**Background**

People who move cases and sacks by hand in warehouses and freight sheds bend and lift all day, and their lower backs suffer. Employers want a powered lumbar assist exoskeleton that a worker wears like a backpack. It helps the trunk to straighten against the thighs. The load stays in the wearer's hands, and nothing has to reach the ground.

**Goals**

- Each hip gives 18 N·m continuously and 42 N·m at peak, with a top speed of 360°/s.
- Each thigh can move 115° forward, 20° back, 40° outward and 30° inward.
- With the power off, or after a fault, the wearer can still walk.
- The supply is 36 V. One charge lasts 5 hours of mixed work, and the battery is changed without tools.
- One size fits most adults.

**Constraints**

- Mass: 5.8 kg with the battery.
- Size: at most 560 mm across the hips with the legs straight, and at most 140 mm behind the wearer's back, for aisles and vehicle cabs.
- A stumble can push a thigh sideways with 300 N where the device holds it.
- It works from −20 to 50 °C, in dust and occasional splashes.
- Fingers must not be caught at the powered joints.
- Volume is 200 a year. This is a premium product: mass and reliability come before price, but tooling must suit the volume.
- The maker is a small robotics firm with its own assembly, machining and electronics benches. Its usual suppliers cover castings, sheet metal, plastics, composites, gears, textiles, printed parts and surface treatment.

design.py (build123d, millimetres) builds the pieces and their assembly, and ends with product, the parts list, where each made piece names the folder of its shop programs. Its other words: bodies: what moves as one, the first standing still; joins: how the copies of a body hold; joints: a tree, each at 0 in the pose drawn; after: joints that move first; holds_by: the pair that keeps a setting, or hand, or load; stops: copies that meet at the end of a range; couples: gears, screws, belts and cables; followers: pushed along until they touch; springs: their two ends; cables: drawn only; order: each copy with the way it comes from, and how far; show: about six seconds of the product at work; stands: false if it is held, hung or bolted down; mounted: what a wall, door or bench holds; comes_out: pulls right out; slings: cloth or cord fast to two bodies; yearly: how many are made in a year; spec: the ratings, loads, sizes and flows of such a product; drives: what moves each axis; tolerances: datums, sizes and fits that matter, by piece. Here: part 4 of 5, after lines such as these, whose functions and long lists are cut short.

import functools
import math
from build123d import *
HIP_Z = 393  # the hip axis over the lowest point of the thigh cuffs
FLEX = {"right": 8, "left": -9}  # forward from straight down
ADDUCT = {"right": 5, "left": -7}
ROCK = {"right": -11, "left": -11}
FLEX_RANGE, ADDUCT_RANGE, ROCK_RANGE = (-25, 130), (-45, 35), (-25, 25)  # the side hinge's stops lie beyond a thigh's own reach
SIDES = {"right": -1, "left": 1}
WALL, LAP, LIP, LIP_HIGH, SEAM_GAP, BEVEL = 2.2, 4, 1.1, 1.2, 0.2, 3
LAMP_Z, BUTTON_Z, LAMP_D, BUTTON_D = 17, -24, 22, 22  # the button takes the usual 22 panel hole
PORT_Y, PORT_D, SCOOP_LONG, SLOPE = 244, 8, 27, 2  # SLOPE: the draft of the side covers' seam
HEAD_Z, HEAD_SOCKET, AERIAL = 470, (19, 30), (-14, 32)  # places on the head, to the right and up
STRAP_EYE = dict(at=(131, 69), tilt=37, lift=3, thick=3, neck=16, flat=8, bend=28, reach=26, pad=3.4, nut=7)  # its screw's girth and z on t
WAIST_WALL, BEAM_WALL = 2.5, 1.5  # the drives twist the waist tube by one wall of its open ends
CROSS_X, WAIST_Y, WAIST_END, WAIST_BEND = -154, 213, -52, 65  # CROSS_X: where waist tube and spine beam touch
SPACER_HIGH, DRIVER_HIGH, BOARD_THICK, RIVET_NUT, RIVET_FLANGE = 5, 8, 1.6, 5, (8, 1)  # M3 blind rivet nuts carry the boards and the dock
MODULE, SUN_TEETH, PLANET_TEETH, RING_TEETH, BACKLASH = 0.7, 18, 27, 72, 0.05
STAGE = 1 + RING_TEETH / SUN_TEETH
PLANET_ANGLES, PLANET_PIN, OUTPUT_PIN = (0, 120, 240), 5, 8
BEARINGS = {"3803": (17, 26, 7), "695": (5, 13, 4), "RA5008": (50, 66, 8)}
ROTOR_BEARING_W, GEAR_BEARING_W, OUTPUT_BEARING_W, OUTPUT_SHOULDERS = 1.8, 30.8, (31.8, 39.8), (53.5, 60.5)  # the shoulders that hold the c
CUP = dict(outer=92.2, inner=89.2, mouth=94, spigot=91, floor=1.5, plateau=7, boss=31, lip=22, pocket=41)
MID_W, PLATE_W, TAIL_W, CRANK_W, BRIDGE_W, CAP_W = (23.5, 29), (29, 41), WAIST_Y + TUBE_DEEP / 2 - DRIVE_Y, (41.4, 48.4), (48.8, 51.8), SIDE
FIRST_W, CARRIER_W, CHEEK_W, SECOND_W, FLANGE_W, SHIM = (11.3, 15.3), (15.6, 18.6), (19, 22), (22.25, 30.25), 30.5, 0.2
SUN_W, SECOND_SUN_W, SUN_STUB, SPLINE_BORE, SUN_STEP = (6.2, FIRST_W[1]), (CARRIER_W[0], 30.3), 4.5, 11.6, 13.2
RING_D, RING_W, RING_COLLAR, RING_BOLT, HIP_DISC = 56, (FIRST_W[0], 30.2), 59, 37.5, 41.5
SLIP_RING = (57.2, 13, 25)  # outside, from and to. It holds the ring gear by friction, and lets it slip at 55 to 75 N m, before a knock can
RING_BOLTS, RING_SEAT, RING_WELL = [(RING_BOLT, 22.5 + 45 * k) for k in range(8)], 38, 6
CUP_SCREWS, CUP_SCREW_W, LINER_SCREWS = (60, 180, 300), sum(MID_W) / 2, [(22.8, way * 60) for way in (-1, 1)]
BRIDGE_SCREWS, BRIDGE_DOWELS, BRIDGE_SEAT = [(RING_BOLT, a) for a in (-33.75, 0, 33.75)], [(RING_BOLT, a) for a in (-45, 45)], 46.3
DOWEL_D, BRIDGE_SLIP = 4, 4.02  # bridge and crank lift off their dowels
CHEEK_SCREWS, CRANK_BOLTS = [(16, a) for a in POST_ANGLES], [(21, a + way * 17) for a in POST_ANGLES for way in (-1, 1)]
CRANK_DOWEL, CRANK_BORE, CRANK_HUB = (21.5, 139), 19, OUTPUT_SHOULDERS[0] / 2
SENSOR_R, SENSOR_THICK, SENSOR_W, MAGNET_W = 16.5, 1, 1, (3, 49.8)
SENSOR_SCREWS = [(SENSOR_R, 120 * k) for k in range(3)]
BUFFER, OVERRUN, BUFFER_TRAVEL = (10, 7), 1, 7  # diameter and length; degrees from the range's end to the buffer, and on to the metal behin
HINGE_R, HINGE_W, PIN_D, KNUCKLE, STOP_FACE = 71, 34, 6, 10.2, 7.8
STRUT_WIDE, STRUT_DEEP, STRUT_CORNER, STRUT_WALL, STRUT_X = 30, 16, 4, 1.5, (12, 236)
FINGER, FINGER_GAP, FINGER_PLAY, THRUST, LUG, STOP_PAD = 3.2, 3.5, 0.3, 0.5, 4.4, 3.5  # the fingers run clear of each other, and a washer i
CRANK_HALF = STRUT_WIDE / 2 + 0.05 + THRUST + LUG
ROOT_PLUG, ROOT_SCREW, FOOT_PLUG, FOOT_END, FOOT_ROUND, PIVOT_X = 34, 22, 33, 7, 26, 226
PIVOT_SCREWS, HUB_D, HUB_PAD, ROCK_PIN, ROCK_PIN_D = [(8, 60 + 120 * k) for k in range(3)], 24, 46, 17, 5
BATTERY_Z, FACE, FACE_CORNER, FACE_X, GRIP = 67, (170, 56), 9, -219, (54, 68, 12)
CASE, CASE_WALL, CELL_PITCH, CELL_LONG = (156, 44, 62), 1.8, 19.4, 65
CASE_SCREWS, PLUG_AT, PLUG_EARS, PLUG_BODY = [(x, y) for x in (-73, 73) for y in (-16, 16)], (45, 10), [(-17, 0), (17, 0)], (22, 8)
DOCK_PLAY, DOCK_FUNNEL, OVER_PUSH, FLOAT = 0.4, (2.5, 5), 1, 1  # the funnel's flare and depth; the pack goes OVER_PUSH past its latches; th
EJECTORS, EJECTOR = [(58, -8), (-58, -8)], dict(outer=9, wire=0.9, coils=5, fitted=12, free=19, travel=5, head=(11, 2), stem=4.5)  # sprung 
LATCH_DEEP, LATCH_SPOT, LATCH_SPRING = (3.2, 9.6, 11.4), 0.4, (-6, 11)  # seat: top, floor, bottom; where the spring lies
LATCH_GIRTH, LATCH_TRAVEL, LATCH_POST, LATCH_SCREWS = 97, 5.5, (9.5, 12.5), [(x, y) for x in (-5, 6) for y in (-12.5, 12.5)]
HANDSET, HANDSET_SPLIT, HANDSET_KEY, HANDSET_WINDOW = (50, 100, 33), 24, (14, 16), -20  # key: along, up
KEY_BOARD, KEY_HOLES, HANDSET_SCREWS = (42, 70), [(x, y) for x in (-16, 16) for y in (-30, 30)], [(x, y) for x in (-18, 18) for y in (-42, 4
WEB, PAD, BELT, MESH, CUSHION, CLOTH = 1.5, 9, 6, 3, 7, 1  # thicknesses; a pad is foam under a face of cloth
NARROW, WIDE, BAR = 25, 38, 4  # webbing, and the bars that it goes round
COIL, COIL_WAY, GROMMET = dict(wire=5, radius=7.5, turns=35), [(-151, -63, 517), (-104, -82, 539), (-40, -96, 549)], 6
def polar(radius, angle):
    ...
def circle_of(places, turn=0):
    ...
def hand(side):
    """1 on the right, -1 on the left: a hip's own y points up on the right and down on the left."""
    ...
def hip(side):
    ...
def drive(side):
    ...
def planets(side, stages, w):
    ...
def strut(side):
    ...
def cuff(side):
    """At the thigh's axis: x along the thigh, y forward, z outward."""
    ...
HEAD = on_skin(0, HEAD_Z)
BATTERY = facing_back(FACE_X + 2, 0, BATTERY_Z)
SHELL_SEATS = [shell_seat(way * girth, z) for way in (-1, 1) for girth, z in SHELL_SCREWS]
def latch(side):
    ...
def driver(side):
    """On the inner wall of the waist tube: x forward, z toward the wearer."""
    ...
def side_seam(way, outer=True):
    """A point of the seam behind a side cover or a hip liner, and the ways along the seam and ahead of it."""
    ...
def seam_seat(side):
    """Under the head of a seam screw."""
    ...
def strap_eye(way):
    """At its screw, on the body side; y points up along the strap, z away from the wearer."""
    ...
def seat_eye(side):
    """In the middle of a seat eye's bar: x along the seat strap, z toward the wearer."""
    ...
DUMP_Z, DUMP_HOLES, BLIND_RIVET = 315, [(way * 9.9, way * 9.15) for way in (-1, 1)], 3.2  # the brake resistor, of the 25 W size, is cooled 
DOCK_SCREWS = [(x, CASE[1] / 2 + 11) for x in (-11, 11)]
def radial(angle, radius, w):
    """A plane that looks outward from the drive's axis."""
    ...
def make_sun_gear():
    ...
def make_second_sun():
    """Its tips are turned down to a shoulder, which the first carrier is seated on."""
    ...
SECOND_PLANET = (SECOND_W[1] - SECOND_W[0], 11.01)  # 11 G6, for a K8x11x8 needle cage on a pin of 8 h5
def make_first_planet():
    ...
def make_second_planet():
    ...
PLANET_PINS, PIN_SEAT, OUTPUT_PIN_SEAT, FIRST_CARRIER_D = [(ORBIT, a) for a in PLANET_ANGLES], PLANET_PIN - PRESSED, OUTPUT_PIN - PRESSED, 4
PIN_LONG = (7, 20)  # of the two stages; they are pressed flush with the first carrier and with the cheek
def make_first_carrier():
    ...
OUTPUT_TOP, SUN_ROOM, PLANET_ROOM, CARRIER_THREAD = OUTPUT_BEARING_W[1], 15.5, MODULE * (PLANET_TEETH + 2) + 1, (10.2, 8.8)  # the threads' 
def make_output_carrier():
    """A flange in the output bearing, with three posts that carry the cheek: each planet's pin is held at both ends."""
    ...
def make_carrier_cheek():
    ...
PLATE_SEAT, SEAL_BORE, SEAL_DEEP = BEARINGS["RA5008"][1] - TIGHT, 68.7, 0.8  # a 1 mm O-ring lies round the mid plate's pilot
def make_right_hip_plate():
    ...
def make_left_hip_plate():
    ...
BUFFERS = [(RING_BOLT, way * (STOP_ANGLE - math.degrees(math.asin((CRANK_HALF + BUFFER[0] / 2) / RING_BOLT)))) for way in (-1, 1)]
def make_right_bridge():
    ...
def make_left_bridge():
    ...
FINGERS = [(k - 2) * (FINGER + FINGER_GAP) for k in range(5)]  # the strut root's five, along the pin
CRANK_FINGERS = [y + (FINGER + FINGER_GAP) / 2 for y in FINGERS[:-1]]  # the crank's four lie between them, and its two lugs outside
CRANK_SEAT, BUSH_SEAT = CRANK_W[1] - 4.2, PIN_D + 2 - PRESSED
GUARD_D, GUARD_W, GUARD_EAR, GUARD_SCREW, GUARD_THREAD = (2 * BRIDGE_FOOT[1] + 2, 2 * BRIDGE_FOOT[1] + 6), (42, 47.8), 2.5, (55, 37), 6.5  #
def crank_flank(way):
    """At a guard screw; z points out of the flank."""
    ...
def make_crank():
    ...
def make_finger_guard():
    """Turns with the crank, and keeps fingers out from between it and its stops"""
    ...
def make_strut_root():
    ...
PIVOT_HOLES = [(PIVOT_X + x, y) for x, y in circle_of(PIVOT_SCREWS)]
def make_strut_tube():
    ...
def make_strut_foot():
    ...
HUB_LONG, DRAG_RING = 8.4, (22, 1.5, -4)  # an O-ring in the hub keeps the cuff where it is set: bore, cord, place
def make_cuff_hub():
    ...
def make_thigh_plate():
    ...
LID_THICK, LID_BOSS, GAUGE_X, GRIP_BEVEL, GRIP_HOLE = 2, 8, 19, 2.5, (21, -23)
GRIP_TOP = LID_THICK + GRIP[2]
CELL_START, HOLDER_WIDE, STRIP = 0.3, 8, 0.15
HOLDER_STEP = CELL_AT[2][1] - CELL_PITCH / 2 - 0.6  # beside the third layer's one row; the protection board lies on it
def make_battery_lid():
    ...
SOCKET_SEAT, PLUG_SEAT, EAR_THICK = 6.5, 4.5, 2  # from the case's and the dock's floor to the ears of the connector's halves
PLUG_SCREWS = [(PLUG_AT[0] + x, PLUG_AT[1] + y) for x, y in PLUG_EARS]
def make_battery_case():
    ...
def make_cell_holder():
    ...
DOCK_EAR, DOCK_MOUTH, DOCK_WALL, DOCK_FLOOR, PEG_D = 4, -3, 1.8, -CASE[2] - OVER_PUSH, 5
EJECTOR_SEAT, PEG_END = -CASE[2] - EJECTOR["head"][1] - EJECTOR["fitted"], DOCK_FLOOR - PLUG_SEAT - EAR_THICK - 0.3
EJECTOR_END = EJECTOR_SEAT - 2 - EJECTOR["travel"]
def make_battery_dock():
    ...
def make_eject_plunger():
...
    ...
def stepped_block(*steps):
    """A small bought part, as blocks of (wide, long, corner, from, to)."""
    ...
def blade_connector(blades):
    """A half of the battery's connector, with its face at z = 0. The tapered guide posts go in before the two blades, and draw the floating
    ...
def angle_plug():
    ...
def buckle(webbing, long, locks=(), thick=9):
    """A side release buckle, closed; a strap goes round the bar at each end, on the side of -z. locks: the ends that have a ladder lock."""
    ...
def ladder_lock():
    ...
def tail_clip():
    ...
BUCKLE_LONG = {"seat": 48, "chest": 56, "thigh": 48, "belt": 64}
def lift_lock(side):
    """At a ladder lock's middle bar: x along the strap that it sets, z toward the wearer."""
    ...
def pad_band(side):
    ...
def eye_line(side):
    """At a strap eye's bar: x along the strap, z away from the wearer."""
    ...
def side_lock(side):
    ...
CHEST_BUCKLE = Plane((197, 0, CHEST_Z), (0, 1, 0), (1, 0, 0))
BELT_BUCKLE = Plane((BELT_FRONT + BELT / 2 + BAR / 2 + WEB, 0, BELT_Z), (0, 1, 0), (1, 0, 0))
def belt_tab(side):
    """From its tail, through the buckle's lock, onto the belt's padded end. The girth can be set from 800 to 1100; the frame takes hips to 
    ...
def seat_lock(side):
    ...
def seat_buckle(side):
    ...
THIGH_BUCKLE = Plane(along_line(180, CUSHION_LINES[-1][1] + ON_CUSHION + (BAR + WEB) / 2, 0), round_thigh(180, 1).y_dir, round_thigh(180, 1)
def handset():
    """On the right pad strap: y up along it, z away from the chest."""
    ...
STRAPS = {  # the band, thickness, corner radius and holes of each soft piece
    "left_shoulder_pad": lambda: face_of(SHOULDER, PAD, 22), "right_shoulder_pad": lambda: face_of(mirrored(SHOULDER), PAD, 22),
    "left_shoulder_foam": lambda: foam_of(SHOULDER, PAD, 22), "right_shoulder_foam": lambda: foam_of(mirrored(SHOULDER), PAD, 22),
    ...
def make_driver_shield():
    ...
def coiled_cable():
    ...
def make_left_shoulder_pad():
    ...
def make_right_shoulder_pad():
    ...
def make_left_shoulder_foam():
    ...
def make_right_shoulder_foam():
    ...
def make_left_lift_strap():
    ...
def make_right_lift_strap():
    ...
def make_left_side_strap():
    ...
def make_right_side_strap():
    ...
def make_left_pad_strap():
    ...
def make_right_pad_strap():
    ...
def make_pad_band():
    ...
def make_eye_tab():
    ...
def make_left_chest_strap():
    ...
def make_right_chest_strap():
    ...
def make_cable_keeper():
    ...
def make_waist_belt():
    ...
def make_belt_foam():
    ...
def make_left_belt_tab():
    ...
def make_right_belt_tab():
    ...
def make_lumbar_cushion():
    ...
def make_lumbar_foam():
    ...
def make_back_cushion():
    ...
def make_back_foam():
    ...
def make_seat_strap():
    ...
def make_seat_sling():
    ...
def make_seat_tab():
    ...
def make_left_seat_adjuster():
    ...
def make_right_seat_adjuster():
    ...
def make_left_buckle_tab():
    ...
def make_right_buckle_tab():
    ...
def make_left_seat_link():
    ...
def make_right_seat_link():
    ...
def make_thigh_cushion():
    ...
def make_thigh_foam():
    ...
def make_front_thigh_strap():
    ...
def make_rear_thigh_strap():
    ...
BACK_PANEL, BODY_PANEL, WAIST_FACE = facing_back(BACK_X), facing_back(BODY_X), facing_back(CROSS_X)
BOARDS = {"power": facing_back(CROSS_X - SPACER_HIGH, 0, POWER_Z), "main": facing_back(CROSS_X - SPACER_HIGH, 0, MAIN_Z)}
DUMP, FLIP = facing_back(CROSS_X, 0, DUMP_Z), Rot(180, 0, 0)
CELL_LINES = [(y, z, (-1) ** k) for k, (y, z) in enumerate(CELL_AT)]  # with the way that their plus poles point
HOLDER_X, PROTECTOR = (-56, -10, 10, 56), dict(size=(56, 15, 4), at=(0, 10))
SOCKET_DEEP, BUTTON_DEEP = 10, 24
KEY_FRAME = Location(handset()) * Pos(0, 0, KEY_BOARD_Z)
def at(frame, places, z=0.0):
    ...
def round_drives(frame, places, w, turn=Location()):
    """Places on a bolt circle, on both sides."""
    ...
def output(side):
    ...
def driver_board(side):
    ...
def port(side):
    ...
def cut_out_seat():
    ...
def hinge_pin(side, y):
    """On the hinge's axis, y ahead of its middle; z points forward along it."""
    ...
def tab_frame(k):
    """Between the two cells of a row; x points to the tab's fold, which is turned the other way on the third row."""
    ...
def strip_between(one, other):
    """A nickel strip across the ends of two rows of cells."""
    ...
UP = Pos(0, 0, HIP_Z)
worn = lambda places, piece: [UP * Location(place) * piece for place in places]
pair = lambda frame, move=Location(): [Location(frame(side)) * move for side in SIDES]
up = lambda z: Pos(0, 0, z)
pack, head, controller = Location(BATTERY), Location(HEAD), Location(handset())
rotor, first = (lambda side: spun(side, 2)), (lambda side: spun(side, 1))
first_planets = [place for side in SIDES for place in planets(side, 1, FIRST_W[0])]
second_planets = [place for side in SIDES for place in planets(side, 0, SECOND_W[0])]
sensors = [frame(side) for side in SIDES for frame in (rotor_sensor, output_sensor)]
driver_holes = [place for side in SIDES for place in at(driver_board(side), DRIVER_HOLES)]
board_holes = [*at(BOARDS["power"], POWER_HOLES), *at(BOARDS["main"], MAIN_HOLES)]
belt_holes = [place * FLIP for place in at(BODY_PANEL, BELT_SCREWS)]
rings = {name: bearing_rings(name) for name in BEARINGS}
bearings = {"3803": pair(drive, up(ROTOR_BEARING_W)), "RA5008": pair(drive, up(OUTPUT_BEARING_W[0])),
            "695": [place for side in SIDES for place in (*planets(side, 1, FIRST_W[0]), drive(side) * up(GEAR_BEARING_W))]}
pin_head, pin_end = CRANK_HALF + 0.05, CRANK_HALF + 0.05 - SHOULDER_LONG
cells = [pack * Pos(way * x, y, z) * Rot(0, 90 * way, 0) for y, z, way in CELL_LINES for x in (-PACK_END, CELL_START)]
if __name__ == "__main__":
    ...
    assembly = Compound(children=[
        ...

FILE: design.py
        *worn(pair(drive), ring(RING_D - 0.02, SLIP_RING[0] + 0.02, *SLIP_RING[1:])),  # Tolerance ring
        *worn(pair(rotor, up(SUN_W[1]) * FLIP), make_sun_gear()),  # Sun gear
        *worn(pair(first, up(CARRIER_W[0])), make_second_sun()),  # Second sun
        *worn(first_planets, make_first_planet()),  # First planet
        *worn(second_planets, make_second_planet()),  # Second planet
        *worn(second_planets, ring(OUTPUT_PIN + 0.02, SECOND_PLANET[1], 0, SECOND_PLANET[0])),  # Needle cage
        *worn([place for side in SIDES for w in (FLANGE_W - SHIM, CHEEK_W[1]) for place in at(output(side), circle_of(PLANET_PINS), w)], ring(OUTPUT_PIN + 0.1, 14, 0, SHIM)),  # Planet shim
        *worn(round_drives(first, PLANET_PINS, FIRST_W[1]), ring(5.1, 7, 0, CARRIER_W[0] - FIRST_W[1])),  # Bearing shim
        *worn(pair(first), make_first_carrier()),  # First carrier
        *worn(pair(output), make_output_carrier()),  # Output carrier
        *worn(pair(output), make_carrier_cheek()),  # Carrier cheek
        *worn(round_drives(output, CHEEK_SCREWS, CHEEK_W[0], FLIP), sunk_screw(4, 12)),  # Cheek screw, thread lock
        *worn(round_drives(first, PLANET_PINS, CARRIER_W[1] - PIN_LONG[0]), dowel(PLANET_PIN, PIN_LONG[0])),  # First planet pin
        *worn(round_drives(output, PLANET_PINS, CHEEK_W[0]), dowel(OUTPUT_PIN, PIN_LONG[1])),  # Second planet pin
        *worn(bearings["3803"], rings["3803"][0]),  # Rotor bearing inner
        *worn(bearings["3803"], rings["3803"][1]),  # Rotor bearing outer
        *worn(bearings["695"], rings["695"][0]),  # Gear bearing inner
        *worn(bearings["695"], rings["695"][1]),  # Gear bearing outer
        *worn(bearings["RA5008"], rings["RA5008"][0]),  # Output bearing inner
        *worn(bearings["RA5008"], rings["RA5008"][1]),  # Output bearing outer
        UP * hip("right") * make_right_hip_plate(),  # Right hip plate-1
        UP * hip("left") * make_left_hip_plate(),  # Left hip plate-1
        UP * drive("right") * make_right_bridge(),  # Right bridge-1
        UP * drive("left") * make_left_bridge(),  # Left bridge-1
        *worn(pair(drive, up(PLATE_W[0] + SEAL_DEEP / 2)), o_ring(BEARINGS["RA5008"][1], 1)),  # Gear seal
        *worn(round_drives(drive, BUFFERS, BRIDGE_W[0] - BUFFER[1]), lathed((0, 0), (BUFFER[0], 0), BUFFER, (0, BUFFER[1]))),  # Stop buffer
        *worn(round_drives(drive, RING_BOLTS, RING_SEAT), cap_screw(3, 14)),  # Ring screw, thread lock
        *worn([drive(side) * Location(radial(angle, CUP["mouth"] / 2, CUP_SCREW_W)) for side in SIDES for angle in CUP_SCREWS], button_screw(3, 6)),  # Cup screw, thread lock
        *worn(round_drives(drive, BRIDGE_SCREWS, BRIDGE_SEAT), cap_screw(4, 12)),  # Bridge screw, thread lock
        *worn(round_drives(drive, BRIDGE_DOWELS, PLATE_W[1] - 7), dowel(DOWEL_D, 14)),  # Bridge dowel
        *worn(pair(output), make_crank()),  # Crank
        *worn(round_drives(output, CRANK_BOLTS, CRANK_SEAT), cap_screw(4, 12)),  # Crank screw, thread lock
        *worn(round_drives(output, [CRANK_DOWEL], OUTPUT_TOP - 7), dowel(DOWEL_D, 14)),  # Crank dowel
        *worn(pair(output), make_finger_guard()),  # Finger guard
        *worn([output(side) * Location(crank_flank(way).offset(GUARD_EAR)) for side in SIDES for way in (-1, 1)], button_screw(3, 8)),  # Guard screw, thread lock
        *worn([drive(side) * up(w) for side in SIDES for w in (MAGNET_W[0], MAGNET_W[1] - 2.5)], lathed((0, 0), (6, 0), (6, 2.5), (0, 2.5))),  # Encoder magnet
        *worn(sensors, make_encoder_board()),  # Encoder board
        *worn([place * FLIP for sensor in sensors for place in at(sensor, circle_of(SENSOR_SCREWS))], cap_screw(2, 4)),  # Encoder screw, thread lock
        *worn(pair(strut), make_strut_root()),  # Strut root
        *worn(pair(strut), make_strut_tube()),  # Strut tube
        *worn(pair(strut), make_strut_foot()),  # Strut foot
        *worn([hinge_pin(side, way * (CRANK_HALF - LUG / 2)) for side in SIDES for way in (-1, 1)], ring(PIN_D + 0.02, PIN_D + 2, -LUG_BUSH / 2, LUG_BUSH / 2)),  # Hinge bush
        *worn([hinge_pin(side, y) for side in SIDES for y in FINGERS + CRANK_FINGERS], ring(PIN_D + 0.02, PIN_D + 2, -BUSH_LONG / 2, BUSH_LONG / 2)),  # Finger bush
        *worn([hinge_pin(side, way * (CRANK_HALF - LUG - THRUST / 2)) for side in SIDES for way in (-1, 1)], ring(PIN_D + 0.3, 12, -THRUST / 2, THRUST / 2)),  # Thrust washer
        *worn([hinge_pin(side, pin_head) for side in SIDES], shoulder_screw()),  # Hinge pin
        *worn([hinge_pin(side, pin_end - 1) for side in SIDES], ring(5.3, 10, 0, 1)),  # Hinge spacer
        *worn([hinge_pin(side, pin_end - 1) * FLIP for side in SIDES], lock_nut()),  # Hinge nut
        *worn(pair(strut, Pos(ROOT_SCREW, 0, STRUT_DEEP / 2)), button_screw(3, 10)),  # Root screw, thread lock
        *worn([place for side in SIDES for place in at(strut(side), PIVOT_HOLES, STRUT_DEEP / 2)], button_screw(3, 25)),  # Pivot screw, thread lock
        *worn(pair(strut, Pos(PIVOT_X - ROCK_PIN, 0, -12.8)), dowel(ROCK_PIN_D, 16)),  # Rock stop pin
        *worn(pair(strut, Pos(PIVOT_X, 0, -STRUT_DEEP / 2)), make_cuff_hub()),  # Cuff hub
        *worn(pair(strut, Pos(PIVOT_X, 0, DRAG_RING[2] - STRUT_DEEP / 2)), o_ring(*DRAG_RING[:2])),  # Drag ring
        *worn(pair(cuff), make_thigh_plate()),  # Thigh plate
        *worn(pair(cuff), make_thigh_cushion()),  # Thigh cushion
        *worn(pair(cuff), make_thigh_foam()),  # Thigh foam
        *worn(pair(cuff), make_front_thigh_strap()),  # Front thigh strap
        *worn(pair(cuff), make_rear_thigh_strap()),  # Rear thigh strap
        *worn(pair(cuff, Location(THIGH_BUCKLE)), buckle(WIDE, BUCKLE_LONG["thigh"], thick=7)),  # Thigh buckle
        UP * pack * make_battery_lid(),  # Battery lid-1
        UP * pack * make_battery_case(),  # Battery case-1
        *worn([pack * Pos(x, 0, 0) for x in HOLDER_X], make_cell_holder()),  # Cell holder
        *worn(cells, cell()),  # Cell
        *worn(cells, ring(7.5, 17.6, CELL_RIM, CELL_RIM + 0.3)),  # Cell ring
        *worn(map(tab_frame, range(len(CELL_LINES))), cell_tab()),  # Cell tab
        *worn([pack * strip_between(*rows) for rows in zip(CELL_LINES, CELL_LINES[1:])], stepped_block((CELL_PITCH + 8, 8, 1, 0, STRIP))),  # Nickel strip
        UP * pack * Pos(*PROTECTOR["at"], HOLDER_STEP) * FLIP * stepped_block((*PROTECTOR["size"][:2], 1, 0, 1.2), (40, 11, 0.5, 1.2, PROTECTOR["size"][2])),  # Protection board-1
        UP * pack * Pos(*PLUG_AT, -CASE[2]) * blade_connector(False),  # Battery socket-1
        UP * pack * Pos(*PLUG_AT, DOCK_FLOOR) * blade_connector(True),  # Dock plug-1
        *worn([*at(BATTERY, PLUG_SCREWS, SOCKET_SEAT + EAR_THICK - CASE[2]), *(place * FLIP for place in at(BATTERY, PLUG_SCREWS, PEG_END - 0.8))], tapping_screw(6.5)),  # Connector screw
        *worn(at(BATTERY, PLUG_SCREWS, PEG_END), ring(2.4, 10, -0.8, 0)),  # Connector washer
        *worn(at(BATTERY, EJECTORS, EJECTOR_SEAT), make_eject_spring()),  # Eject spring
        *worn(at(BATTERY, EJECTORS, -CASE[2]), make_eject_plunger()),  # Eject plunger
        *worn(at(BATTERY, EJECTORS, EJECTOR_END), ring(2.4, 10, -0.8, 0)),  # Plunger washer
        *worn([place * FLIP for place in at(BATTERY, EJECTORS, EJECTOR_END - 0.8)], tapping_screw(6.5)),  # Plunger screw
        UP * pack * up(GRIP_TOP) * gauge_bezel(),  # Gauge button-1
        UP * pack * up(GRIP_TOP + 1.5) * lathed((0, -5.5), (9.2, -5.5), (9.2, -4.5), (8, -4.5), (8, 0), (12, 0), (12, 0.6), (10.5, 1.2), (0, 1.2)),  # Gauge key-1
        *worn(at(BATTERY, [(-GAUGE_X, 0), (GAUGE_X, 0)], GRIP_TOP), stepped_block((5, 14, 2.4, -2, 0), (7, 16, 1, -6, -2))),  # Charge gauge
        *worn([place * FLIP for place in at(BATTERY, CASE_SCREWS, -LID_BOSS - 3)], tapping_screw(9.5)),  # Battery screw
        UP * pack * make_battery_dock(),  # Battery dock-1
        *worn(at(BATTERY, DOCK_SCREWS, FACE_X + LID_THICK - CROSS_X + DOCK_EAR), cap_screw(3, 10)),  # Dock screw
        *worn(pair(latch), make_latch()),  # Latch
        *worn(pair(latch), make_latch_seat()),  # Latch seat
        *worn(pair(latch, Location(SPRING_AXIS.offset(LATCH_SPRING[0]))), make_latch_spring()),  # Latch spring
        *worn([place for side in SIDES for place in at(latch(side), LATCH_SCREWS, -LATCH_SPOT)], tapping_screw(9.5)),  # Latch screw
        UP * Location(BOARDS["power"]) * make_power_board(),  # Power board-1
        UP * Location(BOARDS["main"]) * make_main_board(),  # Main board-1
        *worn(pair(driver_board), make_driver_board()),  # Driver board
        *worn(pair(driver), make_driver_shield()),  # Driver shield
        *worn(driver_holes, ring(3.2, 6, RIVET_FLANGE[1] - DRIVER_HIGH, 0)),  # Driver spacer
        *worn([place * up(BOARD_THICK) for place in driver_holes], cap_screw(3, 18)),  # Driver screw
        *worn([place * up(-DRIVER_HIGH) for place in driver_holes], rivet_nut(WAIST_WALL)),  # Driver rivet nut
        UP * Location(DUMP) * brake_resistor(),  # Brake resistor-1
        UP * Location(DUMP) * Pos(*DUMP_HOLES[0]) * blind_rivet(DUMP_LUG),  # Resistor rivet-1
        UP * cut_out_seat() * thermal_cut_out(),  # Thermal cut-out-1
        UP * Location(DUMP) * Pos(*DUMP_HOLES[1]) * blind_rivet(DUMP_LUG + CUT_OUT["lug"]),  # Cut-out rivet-1
        *worn([*(place * up(-SPACER_HIGH) for place in board_holes), *at(BATTERY, DOCK_SCREWS, FACE_X + LID_THICK - CROSS_X)], rivet_nut(BEAM_WALL)),  # Rivet nut
        *worn(board_holes, ring(3.2, 6, RIVET_FLANGE[1] - SPACER_HIGH, 0)),  # Board spacer
        *worn([place * up(BOARD_THICK) for place in board_holes], cap_screw(3, 14)),  # Board screw
        UP * Location(BACK_PANEL) * Pos(0, LAMP_Z, -12) * led(),  # Status lamp-1
        UP * Location(BACK_PANEL) * Pos(0, BUTTON_Z) * panel_part(BUTTON_D, BUTTON_DEEP, 25, 1.8, [(19, 1.8), (19, 1), (16, 1), (16, 1.8), (0, 1.8)]),  # Power button-1
        UP * Location(BACK_PANEL) * Pos(0, BUTTON_Z, -WALL - 3) * hex_nut(BUTTON_D, 25, 3),  # Button nut-1
        UP * head * Pos(*HEAD_SOCKET) * panel_part(9, SOCKET_DEEP, 12, 2, [(6, 2), (6, -4), (0, -4)]),  # Controller socket-1
        UP * head * Pos(*HEAD_SOCKET, -WALL - 2) * hex_nut(9, 11, 2),  # Socket nut-1
        UP * head * Pos(*AERIAL) * panel_part(6.35, SOCKET_DEEP, 9, 3, [(5, 4.5), (0, 4.5)]),  # Aerial-1
        UP * head * Pos(*AERIAL, -WALL - 1.8) * hex_nut(6.35, 8, 1.8),  # Aerial nut-1
        *worn(pair(port), panel_part(PORT_D, SOCKET_DEEP, 13.5, 2, [(12, 2), (12, 8), (10, 9), (0, 9)])),  # Sensor port
        *worn(pair(port, up(-4.5)), hex_nut(PORT_D, 9.5, 2)),  # Port nut
        UP * controller * make_controller_case(),  # Controller case-1
        UP * controller * make_controller_lid(),  # Controller lid-1
        UP * KEY_FRAME * make_key_board(),  # Key board-1
        *worn(at(KEY_FRAME, KEY_HOLES, BOARD_THICK), tapping_screw(6.5)),  # Key board screw
        *worn([place * FLIP for place in at(controller, HANDSET_SCREWS, HANDSET_SEAT)], tapping_screw(9.5)),  # Controller screw
        *worn([controller * Location(plane) for plane in HANDSET_KEYS], panel_part(8, 9, 11, 1.5, [(8, 1.5), (7, 2.5), (0, 2.5)])),  # Side key
        *worn([controller * Location(plane.offset(-4)) for plane in HANDSET_KEYS], hex_nut(8, 10, 2)),  # Key nut
        UP * controller * Pos(0, HANDSET_WINDOW, HANDSET[2]) * stepped_block((14, 28, 1.9, -2, 0), (18, 34, 1, -5, -2)),  # Level display-1
        UP * controller * Location(CORD_HOLE) * lathed((0, -5), (8, -5), (8, 0), (11, 0), (7, GROMMET), (0, GROMMET)),  # Strain relief-1
        UP * coiled_cable(),  # Coiled cable-1
        UP * head * Pos(*HEAD_SOCKET) * angle_plug(),  # Cable plug-1
        UP * make_left_shoulder_pad(),  # Left shoulder pad-1
        UP * make_right_shoulder_pad(),  # Right shoulder pad-1
        UP * make_left_shoulder_foam(),  # Left shoulder foam-1
        UP * make_right_shoulder_foam(),  # Right shoulder foam-1
        UP * make_left_lift_strap(),  # Left lift strap-1
        UP * make_right_lift_strap(),  # Right lift strap-1
        UP * make_left_pad_strap(),  # Left pad strap-1
        UP * make_right_pad_strap(),  # Right pad strap-1
        *worn(pair(pad_band), make_pad_band()),  # Pad band
        UP * make_left_side_strap(),  # Left side strap-1
        UP * make_right_side_strap(),  # Right side strap-1
        *worn(pair(eye_line), make_eye_tab()),  # Eye tab
        *worn([lock(side) for side in SIDES for lock in (lift_lock, side_lock, seat_lock)], ladder_lock()),  # Ladder lock
        UP * make_left_chest_strap(),  # Left chest strap-1
        UP * make_right_chest_strap(),  # Right chest strap-1
        UP * Location(CHEST_BUCKLE) * buckle(NARROW, BUCKLE_LONG["chest"], (-1, 1)),  # Chest buckle-1
        UP * make_cable_keeper(),  # Cable keeper-1
        UP * make_back_cushion(),  # Back cushion-1
        UP * make_back_foam(),  # Back foam-1
        UP * make_waist_belt(),  # Waist belt-1
        UP * make_belt_foam(),  # Belt foam-1
        UP * make_lumbar_cushion(),  # Lumbar cushion-1
        UP * make_lumbar_foam(),  # Lumbar foam-1
        UP * make_left_belt_tab(),  # Left belt tab-1
        UP * make_right_belt_tab(),  # Right belt tab-1
        UP * Location(Plane(belt_tab("right")[0][0], (0, 0, -1), (1, 0, 0))) * tail_clip(),  # Tail clip-1
        UP * Location(BELT_BUCKLE) * buckle(WIDE, BUCKLE_LONG["belt"], (-1, 1)),  # Belt buckle-1
        *worn(belt_holes, insert(4, 6)),  # Belt insert
        *worn([place * up(CLOTH) for place in belt_holes], ring(4.3, 12, 0, 1)),  # Belt washer
        *worn([place * up(CLOTH + 1) for place in belt_holes], button_screw(4, 8)),  # Belt screw
        UP * make_seat_strap(),  # Seat strap-1
        *worn(pair(seat_eye), make_seat_tab()),  # Seat tab
        UP * make_left_seat_adjuster(),  # Left seat adjuster-1
        UP * make_right_seat_adjuster(),  # Right seat adjuster-1
        UP * make_seat_sling(),  # Seat sling-1

        UP * make_left_buckle_tab(),  # Left buckle tab-1
        UP * make_right_buckle_tab(),  # Right buckle tab-1
        *worn(pair(seat_buckle), buckle(NARROW, BUCKLE_LONG["seat"], (1,))),  # Seat buckle
        UP * make_left_seat_link(),  # Left seat link-1
        UP * make_right_seat_link(),  # Right seat link-1
    ])


# ================================================================ product
def made(name, material, finish, **more):
    return {name: {"folder": name.lower().replace(" ", "_"), "material": material, "finish": finish, **more}}


def bought(name, what, finish=None, material=None, grams=None, **more):
    facts = {"bought": what, "finish": finish, "material": material, "grams": grams, **more}
    return {name: {key: value for key, value in facts.items() if value is not None}}


def thread(male, d, pitch, start, end):
    return [{"male": male, "d": d, "pitch": pitch, "from": [0, 0, start], "to": [0, 0, end]}]


def every(name, count):
    return [f"{name}-{k}" for k in range(1, count + 1)]


def sided(side, name, count=1):
    """One side's copies of a piece that both sides have; the right side's come first."""
    return every(name, 2 * count)[count * (side == "left"):][:count]


def one(side, name, k=0, count=1):
    return sided(side, name, count)[k]


def own(side, name):
    return f"{side.capitalize()} {name}-1"


def spot(frame, *point):
    return [round(v, 3) for v in (Location(frame) * Pos(*point or (0, 0, 0))).position + Vector(0, 0, HIP_Z)]


def heading(frame, *way):
    return [round(v, 6) for v in ((Location(frame) * Pos(*way or (0, 0, 1))).position - Location(frame).position).normalized()]


LIGHT, MID, DARK, BLUE = "#bfc2c2 paint", "#8b9096 paint", "#55585c paint", "#1473c8 paint"
AL6061, AL7075, GEAR_STEEL, TOUGH_STEEL, ANODISED = "aluminium 6061-T6", "aluminium 7075-T6", "case-hardening steel 16MnCr5", "alloy steel 42CrMo4", "#1d1e21 anodised"
MOTOR = "frameless outer-rotor motor 8108, 36 slots, 42 poles, 36 V, 0.8 N m rated, 1.9 N m peak at 11 A, with thermistor"
CORD = "coiled cable 4 x 0.14 mm2 with moulded M9 angle plug and strain relief"
CONNECTOR = "two-blade battery connector with guide posts, 20 A, 10000 matings"
ROTOR_BEARING = "double-row angular contact ball bearing 3803-2Z, 17 x 26 x 7"
OUTPUT_BEARING = "sealed crossed roller bearing RA5008UU, 50 x 66 x 8, C0 7.2 kN"  # 200 N m of tilt; 300 N across the cuff give 90
GAUGE = "battery test button with blue key, 42 V"
PIECES = [
    *(made(name, "ABS", LIGHT) for name in ("Back shell", "Right side cover", "Left side cover")),
    *(made(name, "ABS", MID) for name in ("Body shell", "Right hip liner", "Left hip liner")), *(made(name, "aluminium 5052-H32", ANODISED) for name in ("Strap eye", "Seat eye")),
    *(made(name, "PA12", DARK) for name in ("Battery lid", "Battery case")),
    *(made(name, "PA12", "black plastic") for name in ("Cell holder", "Battery dock", "Eject plunger", "Latch seat", "Controller case", "Controller lid", "Thigh plate", "Finger guard")),
    made("Driver shield", "PET", "white plastic"), made("Latch", "PA12", BLUE), made("Spine inlay", "ABS", "#45474b plastic"), made("Lamp lens", "acrylic", "white plastic"),
    *(made(name, "stainless steel 304", "stainless steel") for name in ("Latch spring", "Eject spring")),
    *(made(name, AL6061, "aluminium") for name in ("Waist tube", "Spine beam", "Centre block", "Beam clamp", "Hip nut plate", "Nut plate", "Shoulder bracket")),
    *(made(name, AL6061, ANODISED) for name in ("Hip cap", "Shoulder anchor", "Motor cup", "Cuff hub", "Strut foot")),
    *(made(name, AL7075, ANODISED) for name in ("Right hip plate", "Left hip plate", "Right bridge", "Left bridge", "Mid plate", "Crank", "Strut root")),
    *(made(name, AL7075, "aluminium") for name in ("Rotor hub", "Output carrier", "Carrier cheek")),
    *(made(name, GEAR_STEEL, "steel") for name in ("Sun gear", "Second sun", "First planet", "Second planet")),
    *(made(name, TOUGH_STEEL, "steel") for name in ("Ring gear", "First carrier")),
    *(made(name, "FR4", "green plastic") for name in ("Power board", "Main board", "Driver board", "Key board", "Encoder board")),
    *(made(name.replace("_", " ").capitalize(), "foam" if name.endswith("foam") else "fabric", "black fabric") for name in STRAPS),  # webbing, mesh and cloth; the seat links are elastic, and the foams have a thin lining
    # Screws that touch ABS are locked by a nylon patch, since liquid thread lock would crack it
    *(bought(name, what, "blackened steel") for name, what in (
        ("Shell screw", "ISO4762 M3x8"), ("Cap screw", "ISO4762 M2.5x8"), ("Liner screw", "ISO10642 M3x10"), ("Block screw, thread lock", "ISO4762 M5x30"), ("Bracket screw, thread lock", "ISO4762 M5x12"),
        ("Anchor screw, thread lock", "ISO4762 M4x12"), ("Eye screw", "ISO7380 M5x16"), ("Seat eye screw, nylon patch", "ISO10642 M4x16"), ("Body screw", "ISO7380 M5x12"), ("Hip screw, thread lock", "ISO7380 M5x16"), ("Ring screw, thread lock", "ISO4762 M3x14"), ("Cup screw, thread lock", "ISO7380 M3x6"),
        ("Bridge screw, thread lock", "ISO4762 M4x12"), ("Crank screw, thread lock", "ISO4762 M4x12"), ("Cheek screw, thread lock", "ISO10642 M4x12"), ("Encoder screw, thread lock", "ISO4762 M2x4"), ("Root screw, thread lock", "ISO7380 M3x10"), ("Dock screw", "ISO4762 M3x10"), ("Guard screw, thread lock", "ISO7380 M3x8"),
        ("Board screw", "ISO4762 M3x14"), ("Driver screw", "ISO4762 M3x18"), ("Belt screw", "ISO7380 M4x8"), ("Hinge nut", "ISO7040 M5"), ("Hinge spacer", "ISO7089 M5"), ("Battery screw", "TAPPING 2.2x9.5"), ("Latch screw", "TAPPING 2.2x9.5"),
        ("Controller screw", "TAPPING 2.2x9.5"), ("Key board screw", "TAPPING 2.2x6.5"), ("Connector screw", "TAPPING 2.2x6.5"), ("Plunger screw", "TAPPING 2.2x6.5"), ("Seam screw", "TAPPING 2.2x9.5"))),
    *(bought(name, what) for name, what in (
        ("Shell insert", "INSERT M3x4"), ("Belt insert", "INSERT M4x6"), ("Block dowel", "ISO2338 4x8"), ("Hip dowel", "ISO2338 4x14"), ("Bridge dowel", "ISO2338 4x14"),
        ("Crank dowel", "ISO2338 4x14"), ("Rock stop pin", "ISO2338 5x16"), ("Gear seal", "ORING 66x1"), ("Drag ring", "ORING 22x1.5"), ("Status lamp", "LED 5"),
        ("Encoder magnet", "MAGNET 6x2.5"),  # magnetised across its diameter
        ("Gear bearing inner", "BEARING 695"), ("Gear bearing outer", "BEARING 695"))),
    bought("Pivot screw, thread lock", "ISO7380 M3x25", "zinc steel"), bought("Cell", "lithium-ion cell 18650, 3.6 V 3 Ah 20 A", "green plastic", "steel DC01", 46),
    bought("Rotor bearing inner", ROTOR_BEARING, "steel", "steel", 3), bought("Rotor bearing outer", ROTOR_BEARING, "steel", "steel", 8),
    bought("Output bearing inner", OUTPUT_BEARING, "steel", "steel", 27), bought("Output bearing outer", OUTPUT_BEARING, "steel", "steel", 53),
    bought("First planet pin", "hardened and ground bearing pin 5 h5 x 7", "steel", "steel"), bought("Second planet pin", "hardened and ground bearing pin 8 h5 x 20", "steel", "steel"),
    bought("Bearing shim", "shim washer 5x7x0.3", "steel", "steel"),
    bought("Needle cage", "needle roller cage K8x11x8", "steel", "steel", 1.5), bought("Planet shim", "shim washer DIN 988 8x14x0.2", "steel", "steel"),
    bought("Tolerance ring", "split tolerance ring 56 x 12 of 0.2 spring steel strip, slips at 55 to 75 N m", "steel", "spring steel", 3.5, flexible=True),
    bought("Stator", MOTOR, "copper", "steel", 150), bought("Rotor magnet ring", MOTOR, "steel", "steel", 72),
    bought("Stop buffer", "polyurethane buffer 10 x 7, 95 Shore A", "black rubber", "TPU"), bought("Lead grommet", "push-in flat cable grommet for a 12 x 4 groove", "black rubber", "TPU"),
    bought("Lead clip", "push-in flat cable clip for a 4.8 hole", "black plastic", "PA6"),
    bought("Post grommet", "membrane grommet for an 11 mm hole", "black rubber", "TPU"), bought("Blanking plug", "blanking plug for a 10 mm hole", "#8b9096 rubber", "TPU"),
    bought("Strut tube", "octagonal carbon fibre tube 30 x 16 x 1.5, fluted, cut and drilled", "#34363a plastic", "carbon fibre", 40),
    bought("Hinge bush", "plain bearing, steel-backed PTFE 6 x 8 x 4", "blackened steel", "steel"),
    bought("Finger bush", "plain bearing, steel-backed PTFE 6 x 8 x 3", "blackened steel", "steel"), bought("Thrust washer", "thrust washer, steel-backed PTFE 6 x 12 x 0.5", "blackened steel", "steel"),
    bought("Hinge pin", "shoulder screw ISO 7379 6x40", "blackened steel", "steel", threads=thread(True, 5, 0.8, -SHOULDER_LONG, -SHOULDER_LONG - 9.5)),
    bought("Seat eye spacer", "aluminium spacer 4.3 x 8 x 5", "aluminium", "aluminium 6061-T6"), bought("Belt washer", "large washer ISO 7093 M4", "blackened steel", "steel"),
    bought("Eye spacer", "nylon saddle washer 5.3 x 18 x 3", "black plastic", "PA6"), bought("Eye nut", "knurled press-in flange nut M5 for plastics, flange 18", "zinc steel", "steel", threads=thread(False, 5, 0.8, 0.4, STRAP_EYE["pad"] + 5)),
    bought("Board spacer", "nylon spacer 3.2 x 6 x 4", "white plastic", "PA6"), bought("Driver spacer", "nylon spacer 3.2 x 6 x 7", "white plastic", "PA6"), bought("Dowel sleeve", "hollow dowel 5.5 x 7 x 6", "steel", "steel"),
    bought("Brake resistor", "aluminium-housed wirewound resistor 6.8 ohm 25 W", "#c9a23c anodised", "aluminium 6063-T6", 14), bought("Resistor rivet", "blind rivet ISO 15977 3.2 x 6, aluminium", "aluminium", "aluminium 5052", set=True),
    bought("Thermal cut-out", "thermal fuse with ring lug, opens at 121 C, 60 V DC 10 A", "nickel", "brass", 2), bought("Cut-out rivet", "blind rivet ISO 15977 3.2 x 8, aluminium", "aluminium", "aluminium 5052", set=True),
    bought("Rivet nut", "blind rivet nut M3, flat head, aluminium", "aluminium", "aluminium 5052", set=True, threads=thread(False, 3, 0.5, *rivet_thread(BEAM_WALL))),
    bought("Driver rivet nut", "blind rivet nut M3, flat head, aluminium, grip 2 to 3", "aluminium", "aluminium 5052", set=True, threads=thread(False, 3, 0.5, *rivet_thread(WAIST_WALL))),
    bought("Cell tab", "nickel-plated steel cell strip 8 x 0.15, folded", "nickel", "steel DC01"), bought("Nickel strip", "nickel-plated steel cell strip 8 x 0.15", "nickel", "steel DC01"),
    bought("Protection board", "10S lithium protection board 36 V 20 A with balancer and thermistor", "green plastic", "FR4", 12),
    bought("Battery socket", CONNECTOR, "black plastic", "PA6", 4), bought("Dock plug", CONNECTOR + ", floating half", "black plastic", "PA6", 5),
    *(bought(name, "large washer 2.4 x 10 x 0.8", "zinc steel", "steel") for name in ("Connector washer", "Plunger washer")), bought("Cell ring", "self-adhesive fish paper insulating ring for an 18650 cell", "#4f6f5a card", "card", 0.1),
    bought("Gauge button", GAUGE, "black plastic", "PA6", 3), bought("Gauge key", GAUGE, "#1473c8 plastic", "PA6", 0.2),
    bought("Charge gauge", "LED bar charge indicator 42 V, 5 x 14", "black plastic", "PC", 1),
    bought("Power button", "latching metal push button 22 mm, two poles, 48 V 3 A", "stainless steel", "stainless steel 304", 24, threads=thread(True, BUTTON_D, 1, 0, -12)),
    bought("Button nut", "panel nut M22x1", "nickel", "brass", threads=thread(False, BUTTON_D, 1, 0, 3)),
    bought("Controller socket", "M9 panel socket, 4 poles, 3 A", "nickel", "brass", 4, threads=thread(True, 9, 0.5, 0, -8)),
    bought("Socket nut", "panel nut M9x0.5", "nickel", "brass", threads=thread(False, 9, 0.5, 0, 2)),
    bought("Aerial", "low panel aerial 2.4 GHz with U.FL lead", "#6e6058 plastic", "PA6", 3, threads=thread(True, 6.35, 0.706, 0, -8)),
    bought("Aerial nut", "panel nut 1/4-36", "brass", "brass", threads=thread(False, 6.35, 0.706, 0, 1.8)),
    bought("Sensor port", "M8 panel socket, 4 poles, with dust cap", "black plastic", "PA6", 3, threads=thread(True, PORT_D, 0.5, 0, -8)),
    bought("Port nut", "panel nut M8x0.5", "nickel", "brass", threads=thread(False, PORT_D, 0.5, 0, 2)),
    bought("Side key", "panel push button 8 mm, 24 V 0.1 A", "#1e96dc plastic", "PA6", 1.5, threads=thread(True, 8, 0.75, 0, -7)),
    bought("Key nut", "panel nut M8x0.75", "nickel", "brass", threads=thread(False, 8, 0.75, 0, 2)),
    bought("Level display", "OLED display module 0.91 in, 3.3 V", "black plastic", "glass", 3),
    bought("Strain relief", CORD, "black rubber", "TPU", 1), bought("Coiled cable", CORD, "black rubber", "TPU", 44), bought("Cable plug", CORD, "nickel", "brass", 9),
    *(bought(name, what, "black plastic", "acetal (POM)") for name, what in (
        ("Thigh buckle", "side release buckle 38 mm, low profile"), ("Chest buckle", "side release buckle 25 mm, dual adjust"), ("Seat buckle", "side release buckle 25 mm, heavy, single adjust"),
        ("Belt buckle", "side release buckle 38 mm, dual adjust"), ("Ladder lock", "ladder lock buckle 25 mm"), ("Tail clip", "webbing end clip 38 mm"))),
]


def finger_bushes(side):
    """Those of the strut root, and those of the crank."""
    bushes = sided(side, "Finger bush", len(FINGERS + CRANK_FINGERS))
    return bushes[:len(FINGERS)], bushes[len(FINGERS):]


def leg_bodies(side):
    these = lambda *names: [copy for name in names for copy in sided(side, *([name] if isinstance(name, str) else name))]
    bearing = lambda ring, k: one(side, f"Gear bearing {ring}", k, 4)
    return {
        f"{side} crank": [*these("Output carrier", "Carrier cheek", ("Cheek screw, thread lock", 3), "Crank", ("Crank screw, thread lock", 6), "Crank dowel", "Finger guard", ("Guard screw, thread lock", 2),
                                 ("Second planet pin", 3), ("Planet shim", 6), "Output bearing inner", ("Hinge bush", 2), ("Thrust washer", 2), "Hinge pin", "Hinge spacer", "Hinge nut"),  # the pin may turn in the crank's bushes too
                          *finger_bushes(side)[1], one(side, "Encoder magnet", 1, 2), bearing("outer", 3)],
        f"{side} carrier": these("First carrier", ("First planet pin", 3), ("Bearing shim", 3), ("Gear bearing inner", 4), "Second sun"),
        f"{side} rotor": [*these("Rotor hub", "Rotor magnet ring", "Rotor bearing inner", "Sun gear"), one(side, "Encoder magnet", 0, 2)],
        **{f"{side} first planet {k + 1}": [one(side, "First planet", k, 3), bearing("outer", k)] for k in range(3)},
        **{f"{side} second planet {k + 1}": [one(side, "Second planet", k, 3), one(side, "Needle cage", k, 3)] for k in range(3)},
        f"{side} strut": [*these("Strut root", "Strut tube", "Strut foot", "Root screw, thread lock", ("Pivot screw, thread lock", 3), "Rock stop pin", "Cuff hub", "Drag ring"), *finger_bushes(side)[0]],
        f"{side} cuff": these("Thigh plate", "Thigh cushion", "Thigh foam", "Front thigh strap", "Rear thigh strap", "Thigh buckle"),
        f"{side} latch": these("Latch"), f"{side} ejector": these("Eject plunger", "Plunger washer", "Plunger screw"),
    }


def leg_joins(side):
    it = lambda name, k=0, count=1: one(side, name, k, count)
    plate, bridge = own(side, "hip plate"), own(side, "bridge")
    # Bearings are pressed in with retaining compound
    pressed = [(it("Rotor bearing outer"), it("Motor cup")), (it("Rotor bearing inner"), it("Rotor hub")), (it("Output bearing outer"), plate), (it("Output bearing inner"), it("Output carrier")),
               (it("Gear bearing inner", 3, 4), it("Second sun")), (it("Crank dowel"), it("Output carrier")), (it("Rock stop pin"), it("Strut foot")),
               (it("Tolerance ring"), it("Mid plate")), (it("Ring gear"), it("Tolerance ring")), (it("Lead grommet"), it("Mid plate")), (it("Eye nut"), "Body shell-1"),
               *((pin, plate) for pin in sided(side, "Bridge dowel", 2) + sided(side, "Hip dowel", 2)),
               *((bush, it("Strut root")) for bush in finger_bushes(side)[0]), *((bush, it("Crank")) for bush in sided(side, "Hinge bush", 2) + finger_bushes(side)[1])]
    for k in range(3):
        pressed += [(it("First planet pin", k, 3), it("First carrier")), (it("Second planet pin", k, 3), it("Output carrier")), (it("Second planet pin", k, 3), it("Carrier cheek")),
                    (it("Gear bearing inner", k, 4), it("First planet pin", k, 3)), (it("Gear bearing outer", k, 4), it("First planet", k, 3))]
    glued = [(it("Stator"), it("Mid plate")), (it("Rotor magnet ring"), it("Rotor hub")), (it("Sun gear"), it("Rotor hub")), (it("Second sun"), it("First carrier")), (it("Gear bearing outer", 3, 4), it("Output carrier")),
             (it("Encoder magnet", 0, 2), it("Rotor hub")), (it("Encoder magnet", 1, 2), it("Output carrier")), *((buffer, bridge) for buffer in sided(side, "Stop buffer", 2)),
             *((washer, it("Crank")) for washer in sided(side, "Thrust washer", 2)), (it("Strut root"), it("Strut tube")), (it("Strut foot"), it("Strut tube")), (it("Hip nut plate"), "Waist tube-1"), (it("Thigh foam"), it("Thigh cushion")), (own(side, "shoulder foam"), own(side, "shoulder pad")),
             (it("Thigh cushion"), it("Thigh plate")), ("Waist belt-1", own(side, "hip liner"))]  # the last two are hook and loop, so that the pads come off for washing
    lift, under_arm, seat = sided(side, "Ladder lock", 3)
    sewn = [(strap, own(side, "shoulder pad")) for strap in (own(side, "pad strap"), own(side, "side strap"), own(side, "chest strap"), it("Pad band"))]
    sewn += [(own(side, "buckle tab"), "Seat sling-1"), (own(side, "belt tab"), "Waist belt-1"), (own(side, "seat adjuster"), "Seat strap-1"), (it("Front thigh strap"), it("Thigh cushion")), (own(side, "seat link"), it("Rear thigh strap"))]
    tied = [(own(side, "lift strap"), it("Shoulder anchor")), (it("Eye tab"), it("Strap eye")), (it("Seat tab"), it("Seat eye"))]  # these and the next are loops round their bars, closed by a box-stitched lap
    sewn += [(own(side, "pad strap"), lift), (it("Eye tab"), under_arm), (it("Seat tab"), seat), (own(side, "buckle tab"), it("Seat buckle")),
             *((it(strap), it(eye)) for strap in ("Front thigh strap", "Rear thigh strap") for eye in ("Thigh plate", "Thigh buckle"))]  # the rear strap's flap at the plate is hook and loop, and sets the cuff's girth
    locked = [(lift, own(side, "lift strap")), (under_arm, own(side, "side strap")), (seat, own(side, "seat adjuster")), (it("Seat buckle"), own(side, "seat link")),
              ("Chest buckle-1", own(side, "chest strap")), ("Belt buckle-1", own(side, "belt tab"))]  # set by pulling the tail
    return [[*two, how] for how, twos in (("press", pressed), ("glue", glued), ("sew", sewn), ("tie", tied), ("clamp", locked), ("snap", [(it("Lead clip"), "Waist tube-1")])) for two in twos]


def leg_joints(side):
    hinge = lambda name, on, moves, frame, *point, **more: {"name": f"{side} {name}", "type": "hinge", "on": on, "moves": f"{side} {moves}", "at": spot(frame, *point), "axis": [0, -1, 0], **more}
    from_pose = lambda ends, pose: [end - pose[side] for end in ends]
    return [
        hinge("hip", "frame", "crank", drive(side), 0, 0, sum(OUTPUT_BEARING_W) / 2, range=from_pose(FLEX_RANGE, FLEX)),
        hinge("carrier", "frame", "carrier", drive(side), 0, 0, GEAR_BEARING_W + 2),
        hinge("rotor", "frame", "rotor", drive(side), 0, 0, ROTOR_BEARING_W + 3.5),
        *(hinge(f"first planet {k}", f"{side} carrier", f"first planet {k}", place, 0, 0, 2) for k, place in enumerate(planets(side, 1, FIRST_W[0]), 1)),
        *(hinge(f"second planet {k}", f"{side} crank", f"second planet {k}", place, 0, 0, 4) for k, place in enumerate(planets(side, 0, SECOND_W[0]), 1)),
        # Abduction is free: the wearer's thigh moves and holds it, and off the wearer the strut swings down
        hinge("abduction", f"{side} crank", "strut", strut(side), axis=heading(strut(side), 0, 1, 0), range=from_pose(ADDUCT_RANGE, ADDUCT), holds_by="load", posed=True,
              after={f"{other} hip": FLEX_RANGE[1] - FLEX[other] for other in SIDES if other != side}),  # a thigh crosses over only when the other is out of its way
        hinge("cuff rock", f"{side} strut", "cuff", strut(side), PIVOT_X, 0, -12, axis=heading(strut(side), 0, 0, hand(side)), range=from_pose(ROCK_RANGE, ROCK), holds_by=[one(side, "Drag ring"), one(side, "Thigh plate")]),
        {"name": f"{side} latch", "type": "slide", "on": "frame", "moves": f"{side} latch", "at": spot(latch(side), 0, 0, -SPRING_DEEP), "axis": heading(latch(side), 1, 0, 0), "range": [0, LATCH_TRAVEL]},
        {"name": f"{side} ejector", "type": "slide", "on": "frame", "moves": f"{side} ejector", "at": spot(BATTERY, *EJECTORS[side == "left"], EJECTOR_SEAT), "axis": heading(BATTERY), "range": [-OVER_PUSH, EJECTOR["travel"]]},
    ]


def leg_couples(side):
    ring, out = one(side, "Ring gear"), []
    for stage, carrier, sun, name in (("Second", "hip", "carrier", "Second sun"), ("First", "carrier", "rotor", "Sun gear")):
        wheels = sided(side, f"{stage} planet", 3)
        out.append({"follows": f"{side} {sun}", "drive": f"{side} {carrier}", "ratio": STAGE, "between": [one(side, name), wheels[0]], "planet": True})
        out += [{"follows": f"{side} {stage.lower()} planet {k}", "drive": f"{side} {carrier}", "ratio": -RING_TEETH / PLANET_TEETH, "between": [wheel, ring], "planet": True} for k, wheel in enumerate(wheels, 1)]
    return out


def leg_stops(side):
    return [*({"joint": f"{side} abduction", "at": end - ADDUCT[side], "between": [one(side, "Strut root"), one(side, "Crank")]} for end in ADDUCT_RANGE),
            *({"joint": f"{side} cuff rock", "at": end - ROCK[side], "between": [one(side, "Thigh plate"), one(side, "Rock stop pin")]} for end in ROCK_RANGE),
            *({"joint": f"{side} latch", "at": end, "between": [one(side, "Latch"), one(side, "Latch seat")]} for end in (0, LATCH_TRAVEL)),
            *({"joint": f"{side} ejector", "at": end, "between": [one(side, name), "Battery dock-1"]} for end, name in ((-OVER_PUSH, "Eject plunger"), (EJECTOR["travel"], "Plunger washer")))]


def put(copies, way=None, travel=40, **more):
    return {"put": [copies] if isinstance(copies, str) else copies, **({"from": list(way), "travel": travel} if way else {}), **more}


def laced(*copies):
    # Straps are threaded through their bars; pads, sling and the coiled cable are laid on where they lie
    return [put(copy, in_place="threaded") for copy in copies]


def group(name, steps, way, travel, **more):
    return [{"group": name, "steps": steps}, put(f"@{name}", way, travel, **more)]


def drive_steps(side):
    it, out, inward = (lambda name, k=0, count=1: one(side, name, k, count)), (0, SIDES[side], 0), (0, -SIDES[side], 0)
    three, rings = (lambda name: sided(side, name, 3)), (lambda name, k=0, count=1: [it(f"{name} bearing {ring}", k, count) for ring in ("inner", "outer")])
    shims, forward = sided(side, "Planet shim", 6), heading(output(side), 0, hand(side), 0)
    sensor = lambda k, way: [put(it("Encoder board", k, 2), way, 20), put(sided(side, "Encoder screw, thread lock", 6)[3 * k:3 * k + 3], way, 20)]
    return [
        put(own(side, "hip plate")), put(rings("Output"), inward, 20), put(sided(side, "Bridge dowel", 2), out, 20), put(sided(side, "Hip dowel", 2), inward, 20),
        *group(f"{side} output", [put(it("Output carrier")), put(three("Second planet pin"), inward, 25), put(it("Encoder magnet", 1, 2), out, 10), put(it("Crank dowel"), out, 20),
                                  *group(f"{side} second sun", [put(it("Second sun")), put(rings("Gear", 3, 4), out, 10)], inward, 25),
                                  put(shims[:3], inward, 15), put(three("Needle cage"), inward, 15), put(three("Second planet"), inward, 15), put(shims[3:], inward, 15),
                                  put(it("Carrier cheek"), inward, 10), put(three("Cheek screw, thread lock"), inward, 20)], inward, 40),
        *group(f"{side} first stage", [put(it("First carrier")), put(three("First planet pin"), inward, 15), put(three("Bearing shim"), inward, 10),
                                       *(put(rings("Gear", k, 4), inward, 10) for k in range(3)), put(three("First planet"), inward, 10)], inward, 30),
        *group(f"{side} mid plate", [put(it("Mid plate")), put(it("Stator"), inward, 20), put(it("Lead grommet"), inward, 20), put(it("Tolerance ring"), in_place="opened"), put(it("Ring gear"), out, 25),
                                     put(it("Gear seal"), out, 10)], inward, 30), put(sided(side, "Ring screw, thread lock", 8), out, 25),
        *group(f"{side} rotor", [put(it("Rotor hub")), put(it("Rotor magnet ring"), out, 20), put(it("Encoder magnet", 0, 2), inward, 10), put(it("Sun gear"), out, 20)], inward, 25),
        *group(f"{side} cup", [put(it("Motor cup")), put(rings("Rotor"), out, 30), *sensor(0, inward)], inward, 35),
        *(put(screw, heading(drive(side), *polar(1, angle), 0), 12) for screw, angle in zip(three("Cup screw, thread lock"), CUP_SCREWS)),
        *group(f"{side} crank", [put(it("Crank")), *(bush_step(bush, forward, heading(output(side), 1, 0, 0)) for bush in finger_bushes(side)[1]),
                                 *(put(it("Hinge bush", k, 2), [way * v for v in forward], 10) for k, way in enumerate((-1, 1))),
                                 put(sided(side, "Thrust washer", 2), heading(output(side), 1, 0, 0), 20)], out, 30), put(sided(side, "Crank screw, thread lock", 6), out, 20),
        put(it("Finger guard"), out, 20), *(put(it("Guard screw, thread lock", k, 2), heading(output(side), 0, way, 0), 15) for k, way in enumerate((-1, 1))),
        *group(f"{side} bridge", [put(own(side, "bridge")), put(sided(side, "Stop buffer", 2), inward, 15)], out, 25), put(three("Bridge screw, thread lock"), out, 25), *sensor(1, out),
    ]


def bush_step(bush, across, away):
    """Down the gap beside its finger, and then into it."""
    return put(bush, across, BUSH_LONG, path=[[(FINGER + FINGER_GAP) / 2 * v for v in across], [15 * v for v in away]])


def leg_steps(side):
    it, frame = (lambda name, k=0, count=1: one(side, name, k, count)), strut(side)
    along = lambda *way: heading(frame, *way)
    return [
        *group(f"{side} leg", [
            put(it("Strut tube")), put(it("Strut root"), along(-1, 0, 0), 40), put(it("Root screw, thread lock"), along(0, 0, 1), 15), put(it("Strut foot"), along(1, 0, 0), 40),
            *(bush_step(bush, along(0, 1, 0), along(-1, 0, 0)) for bush in finger_bushes(side)[0]), put(it("Rock stop pin"), along(0, 0, -1), 20),
            put(it("Thigh plate"), along(0, 0, -1), 30), *group(f"{side} hub", [put(it("Cuff hub")), put(it("Drag ring"), in_place="opened")], along(0, 0, -1), 20),
            put(sided(side, "Pivot screw, thread lock", 3), along(0, 0, 1), 30),
            put(it("Thigh cushion"), in_place="opened"), put(it("Thigh foam"), in_place="opened"), put(it("Thigh buckle"), along(0, 0, -1), 20), *laced(it("Front thigh strap"), it("Rear thigh strap"))], along(1, 0, 0), 25),
        put(it("Hinge pin"), along(0, hand(side), 0), 55),
        *(put(it(name), along(0, -hand(side), 0), 10, path=[[10 * v for v in along(0, -hand(side), 0)], [40 * v for v in along(1, 0, 1)]]) for name in ("Hinge spacer", "Hinge nut")),
    ]


def sewn_eye(side, eye, tab, lock, frame):
    """A tab is sewn round its ladder lock and its eye while both lie loose on the sewing table."""
    return [put(one(side, eye)), put(one(side, "Ladder lock", lock, 3), heading(frame, 0, 0, -1), 10), *laced(one(side, tab))]


def hip_steps(side):
    out, inward, seam = (0, SIDES[side], 0), (0, -SIDES[side], 0), side_seam(SIDES[side], False)[1]
    return [*group(f"{side} drive", drive_steps(side), out, 80), put(sided(side, "Hip screw, thread lock", 4), out, 25), put(own(side, "hip liner"), (round(seam.X, 3), round(seam.Y, 3), 0), 90), put(sided(side, "Liner screw", 2), inward, 20),
            *group(f"{side} cover", [put(own(side, "side cover")), put(one(side, "Sensor port"), heading(port(side)), SOCKET_DEEP, path=[[(SOCKET_DEEP + 0.3) * v for v in heading(port(side))], [0, 20 * SIDES[side], 0]]),
                                     put(one(side, "Port nut"), heading(port(side), 0, 0, -1), 9)], out, 40),
            put(one(side, "Hip cap"), out, 15), put(sided(side, "Cap screw", 3), out, 20), put(one(side, "Seam screw"), heading(seam_seat(side)), 15)]


def harness_steps(side):
    """Each group is sewn up on the table; on the frame only free tails are threaded through their locks."""
    inward, off_shell = (0, -SIDES[side], 0), heading(strap_eye(SIDES[side]), 0, 0, -1)
    pad = [put(own(side, "shoulder pad")), *laced(own(side, "shoulder foam")), put(one(side, "Ladder lock", 0, 3), heading(lift_lock(side), 0, 0, -1), 10),
           *laced(own(side, "pad strap"), one(side, "Pad band"), own(side, "side strap"), own(side, "chest strap"), *["Cable keeper-1"] * (side == "right"))]
    return [put(sided(side, "Seat eye spacer", 2), inward, 10), *group(f"{side} seat eye", sewn_eye(side, "Seat eye", "Seat tab", 2, seat_lock(side)), inward, 15), put(sided(side, "Seat eye screw, nylon patch", 2), inward, 25),
            put(one(side, "Eye spacer"), off_shell, 10), *group(f"{side} strap eye", sewn_eye(side, "Strap eye", "Eye tab", 1, side_lock(side)), off_shell, 15), put(one(side, "Eye screw"), off_shell, 25),
            *group(f"{side} shoulder", pad, AHEAD, 30)]


def board_steps(name, kind, nut, first, way):
    four = lambda part: every(part, first + 4)[first:]
    return [put(four(nut), way, 10), put(four(f"{kind} spacer"), way, 10), put(name, way, 15), put(four(f"{kind} screw"), way, 20)]


def cell_stick(k):
    """The two cells of a row are welded to their tab side by side, and the second is then folded over onto the first."""
    plus, way = (0, -CELL_LINES[k][2], 0), CELL_LINES[k][2]
    ringed = lambda n: [put(f"Cell-{n}"), put(f"Cell ring-{n}", plus, 5)]
    fold = {"at": spot(tab_frame(k), TAB_FOLD + STRIP, 0, 0), "axis": heading(tab_frame(k), 0, way, 0), "angle": 180}
    return group(f"stick {k + 1}", [*ringed(2 * k + 1), put(f"Cell tab-{k + 1}", plus, 5), *group(f"cell {2 * k + 2}", ringed(2 * k + 2), heading(tab_frame(k), 1, 0, 0), 10, turn=fold)], (0, -1, 0), 90)


AHEAD, BEHIND, HEAD_OUT, HEAD_IN = (1, 0, 0), (-1, 0, 0), heading(HEAD), heading(HEAD, 0, 0, -1)
FACE_UP, FACE_DOWN = heading(handset()), heading(handset(), 0, 0, -1)
ORDER = [
    put("Waist tube-1"), put(every("Hip nut plate", 2), AHEAD, 50), put(every("Lead clip", 2), (0, 0, 1), 10),
    *(step for k, side in enumerate(SIDES) for step in (put(one(side, "Driver shield"), (0, -SIDES[side], 0), 10), *board_steps(one(side, "Driver board"), "Driver", "Driver rivet nut", 4 * k, (0, -SIDES[side], 0)))),
    *group("centre block", [put("Centre block-1"), put(every("Dowel sleeve", 2), AHEAD, 10)], BEHIND, 30), put(every("Block dowel", 2), BEHIND, 15),
    *group("spine", [put("Spine beam-1"), put("Nut plate-1", heading(HEAD, 0, 1, 0), 50), put("Shoulder bracket-1", HEAD_OUT, 10), put(every("Bracket screw, thread lock", 4), HEAD_OUT, 20),
                     *board_steps("Power board-1", "Board", "Rivet nut", 0, BEHIND), *board_steps("Main board-1", "Board", "Rivet nut", 4, BEHIND), put(every("Rivet nut", 10)[8:], BEHIND, 10),
                     put("Brake resistor-1", BEHIND, 10), put("Thermal cut-out-1", BEHIND, 20), put(["Resistor rivet-1", "Cut-out rivet-1"], BEHIND, 15)], AHEAD, 60),
    put("Beam clamp-1", AHEAD, 30), put(every("Block dowel", 4)[2:], AHEAD, 15), put(every("Block screw, thread lock", 4), BEHIND, 40),
    *group("dock", [put("Battery dock-1"), put("Dock plug-1", AHEAD, 20), put(every("Connector washer", 2), AHEAD, 10), put(every("Connector screw", 4)[2:], AHEAD, 15),
                    *(put(every(name, 2), BEHIND, 90) for name in ("Eject spring", "Eject plunger")), *(put(every(name, 2), AHEAD, 15) for name in ("Plunger washer", "Plunger screw"))], BEHIND, 80), put(every("Dock screw", 2), BEHIND, 15),
    *group("body shell", [put("Body shell-1"), *(put(copy, heading(seat), 10) for copy, seat in zip(every("Shell insert", 10), SHELL_SEATS)), put(every("Belt insert", 4), AHEAD, 10),
                          *(put(one(side, "Eye nut"), heading(strap_eye(way)), 25) for side, way in SIDES.items())], AHEAD, 200),
    put(every("Body screw", 4), AHEAD, 20),
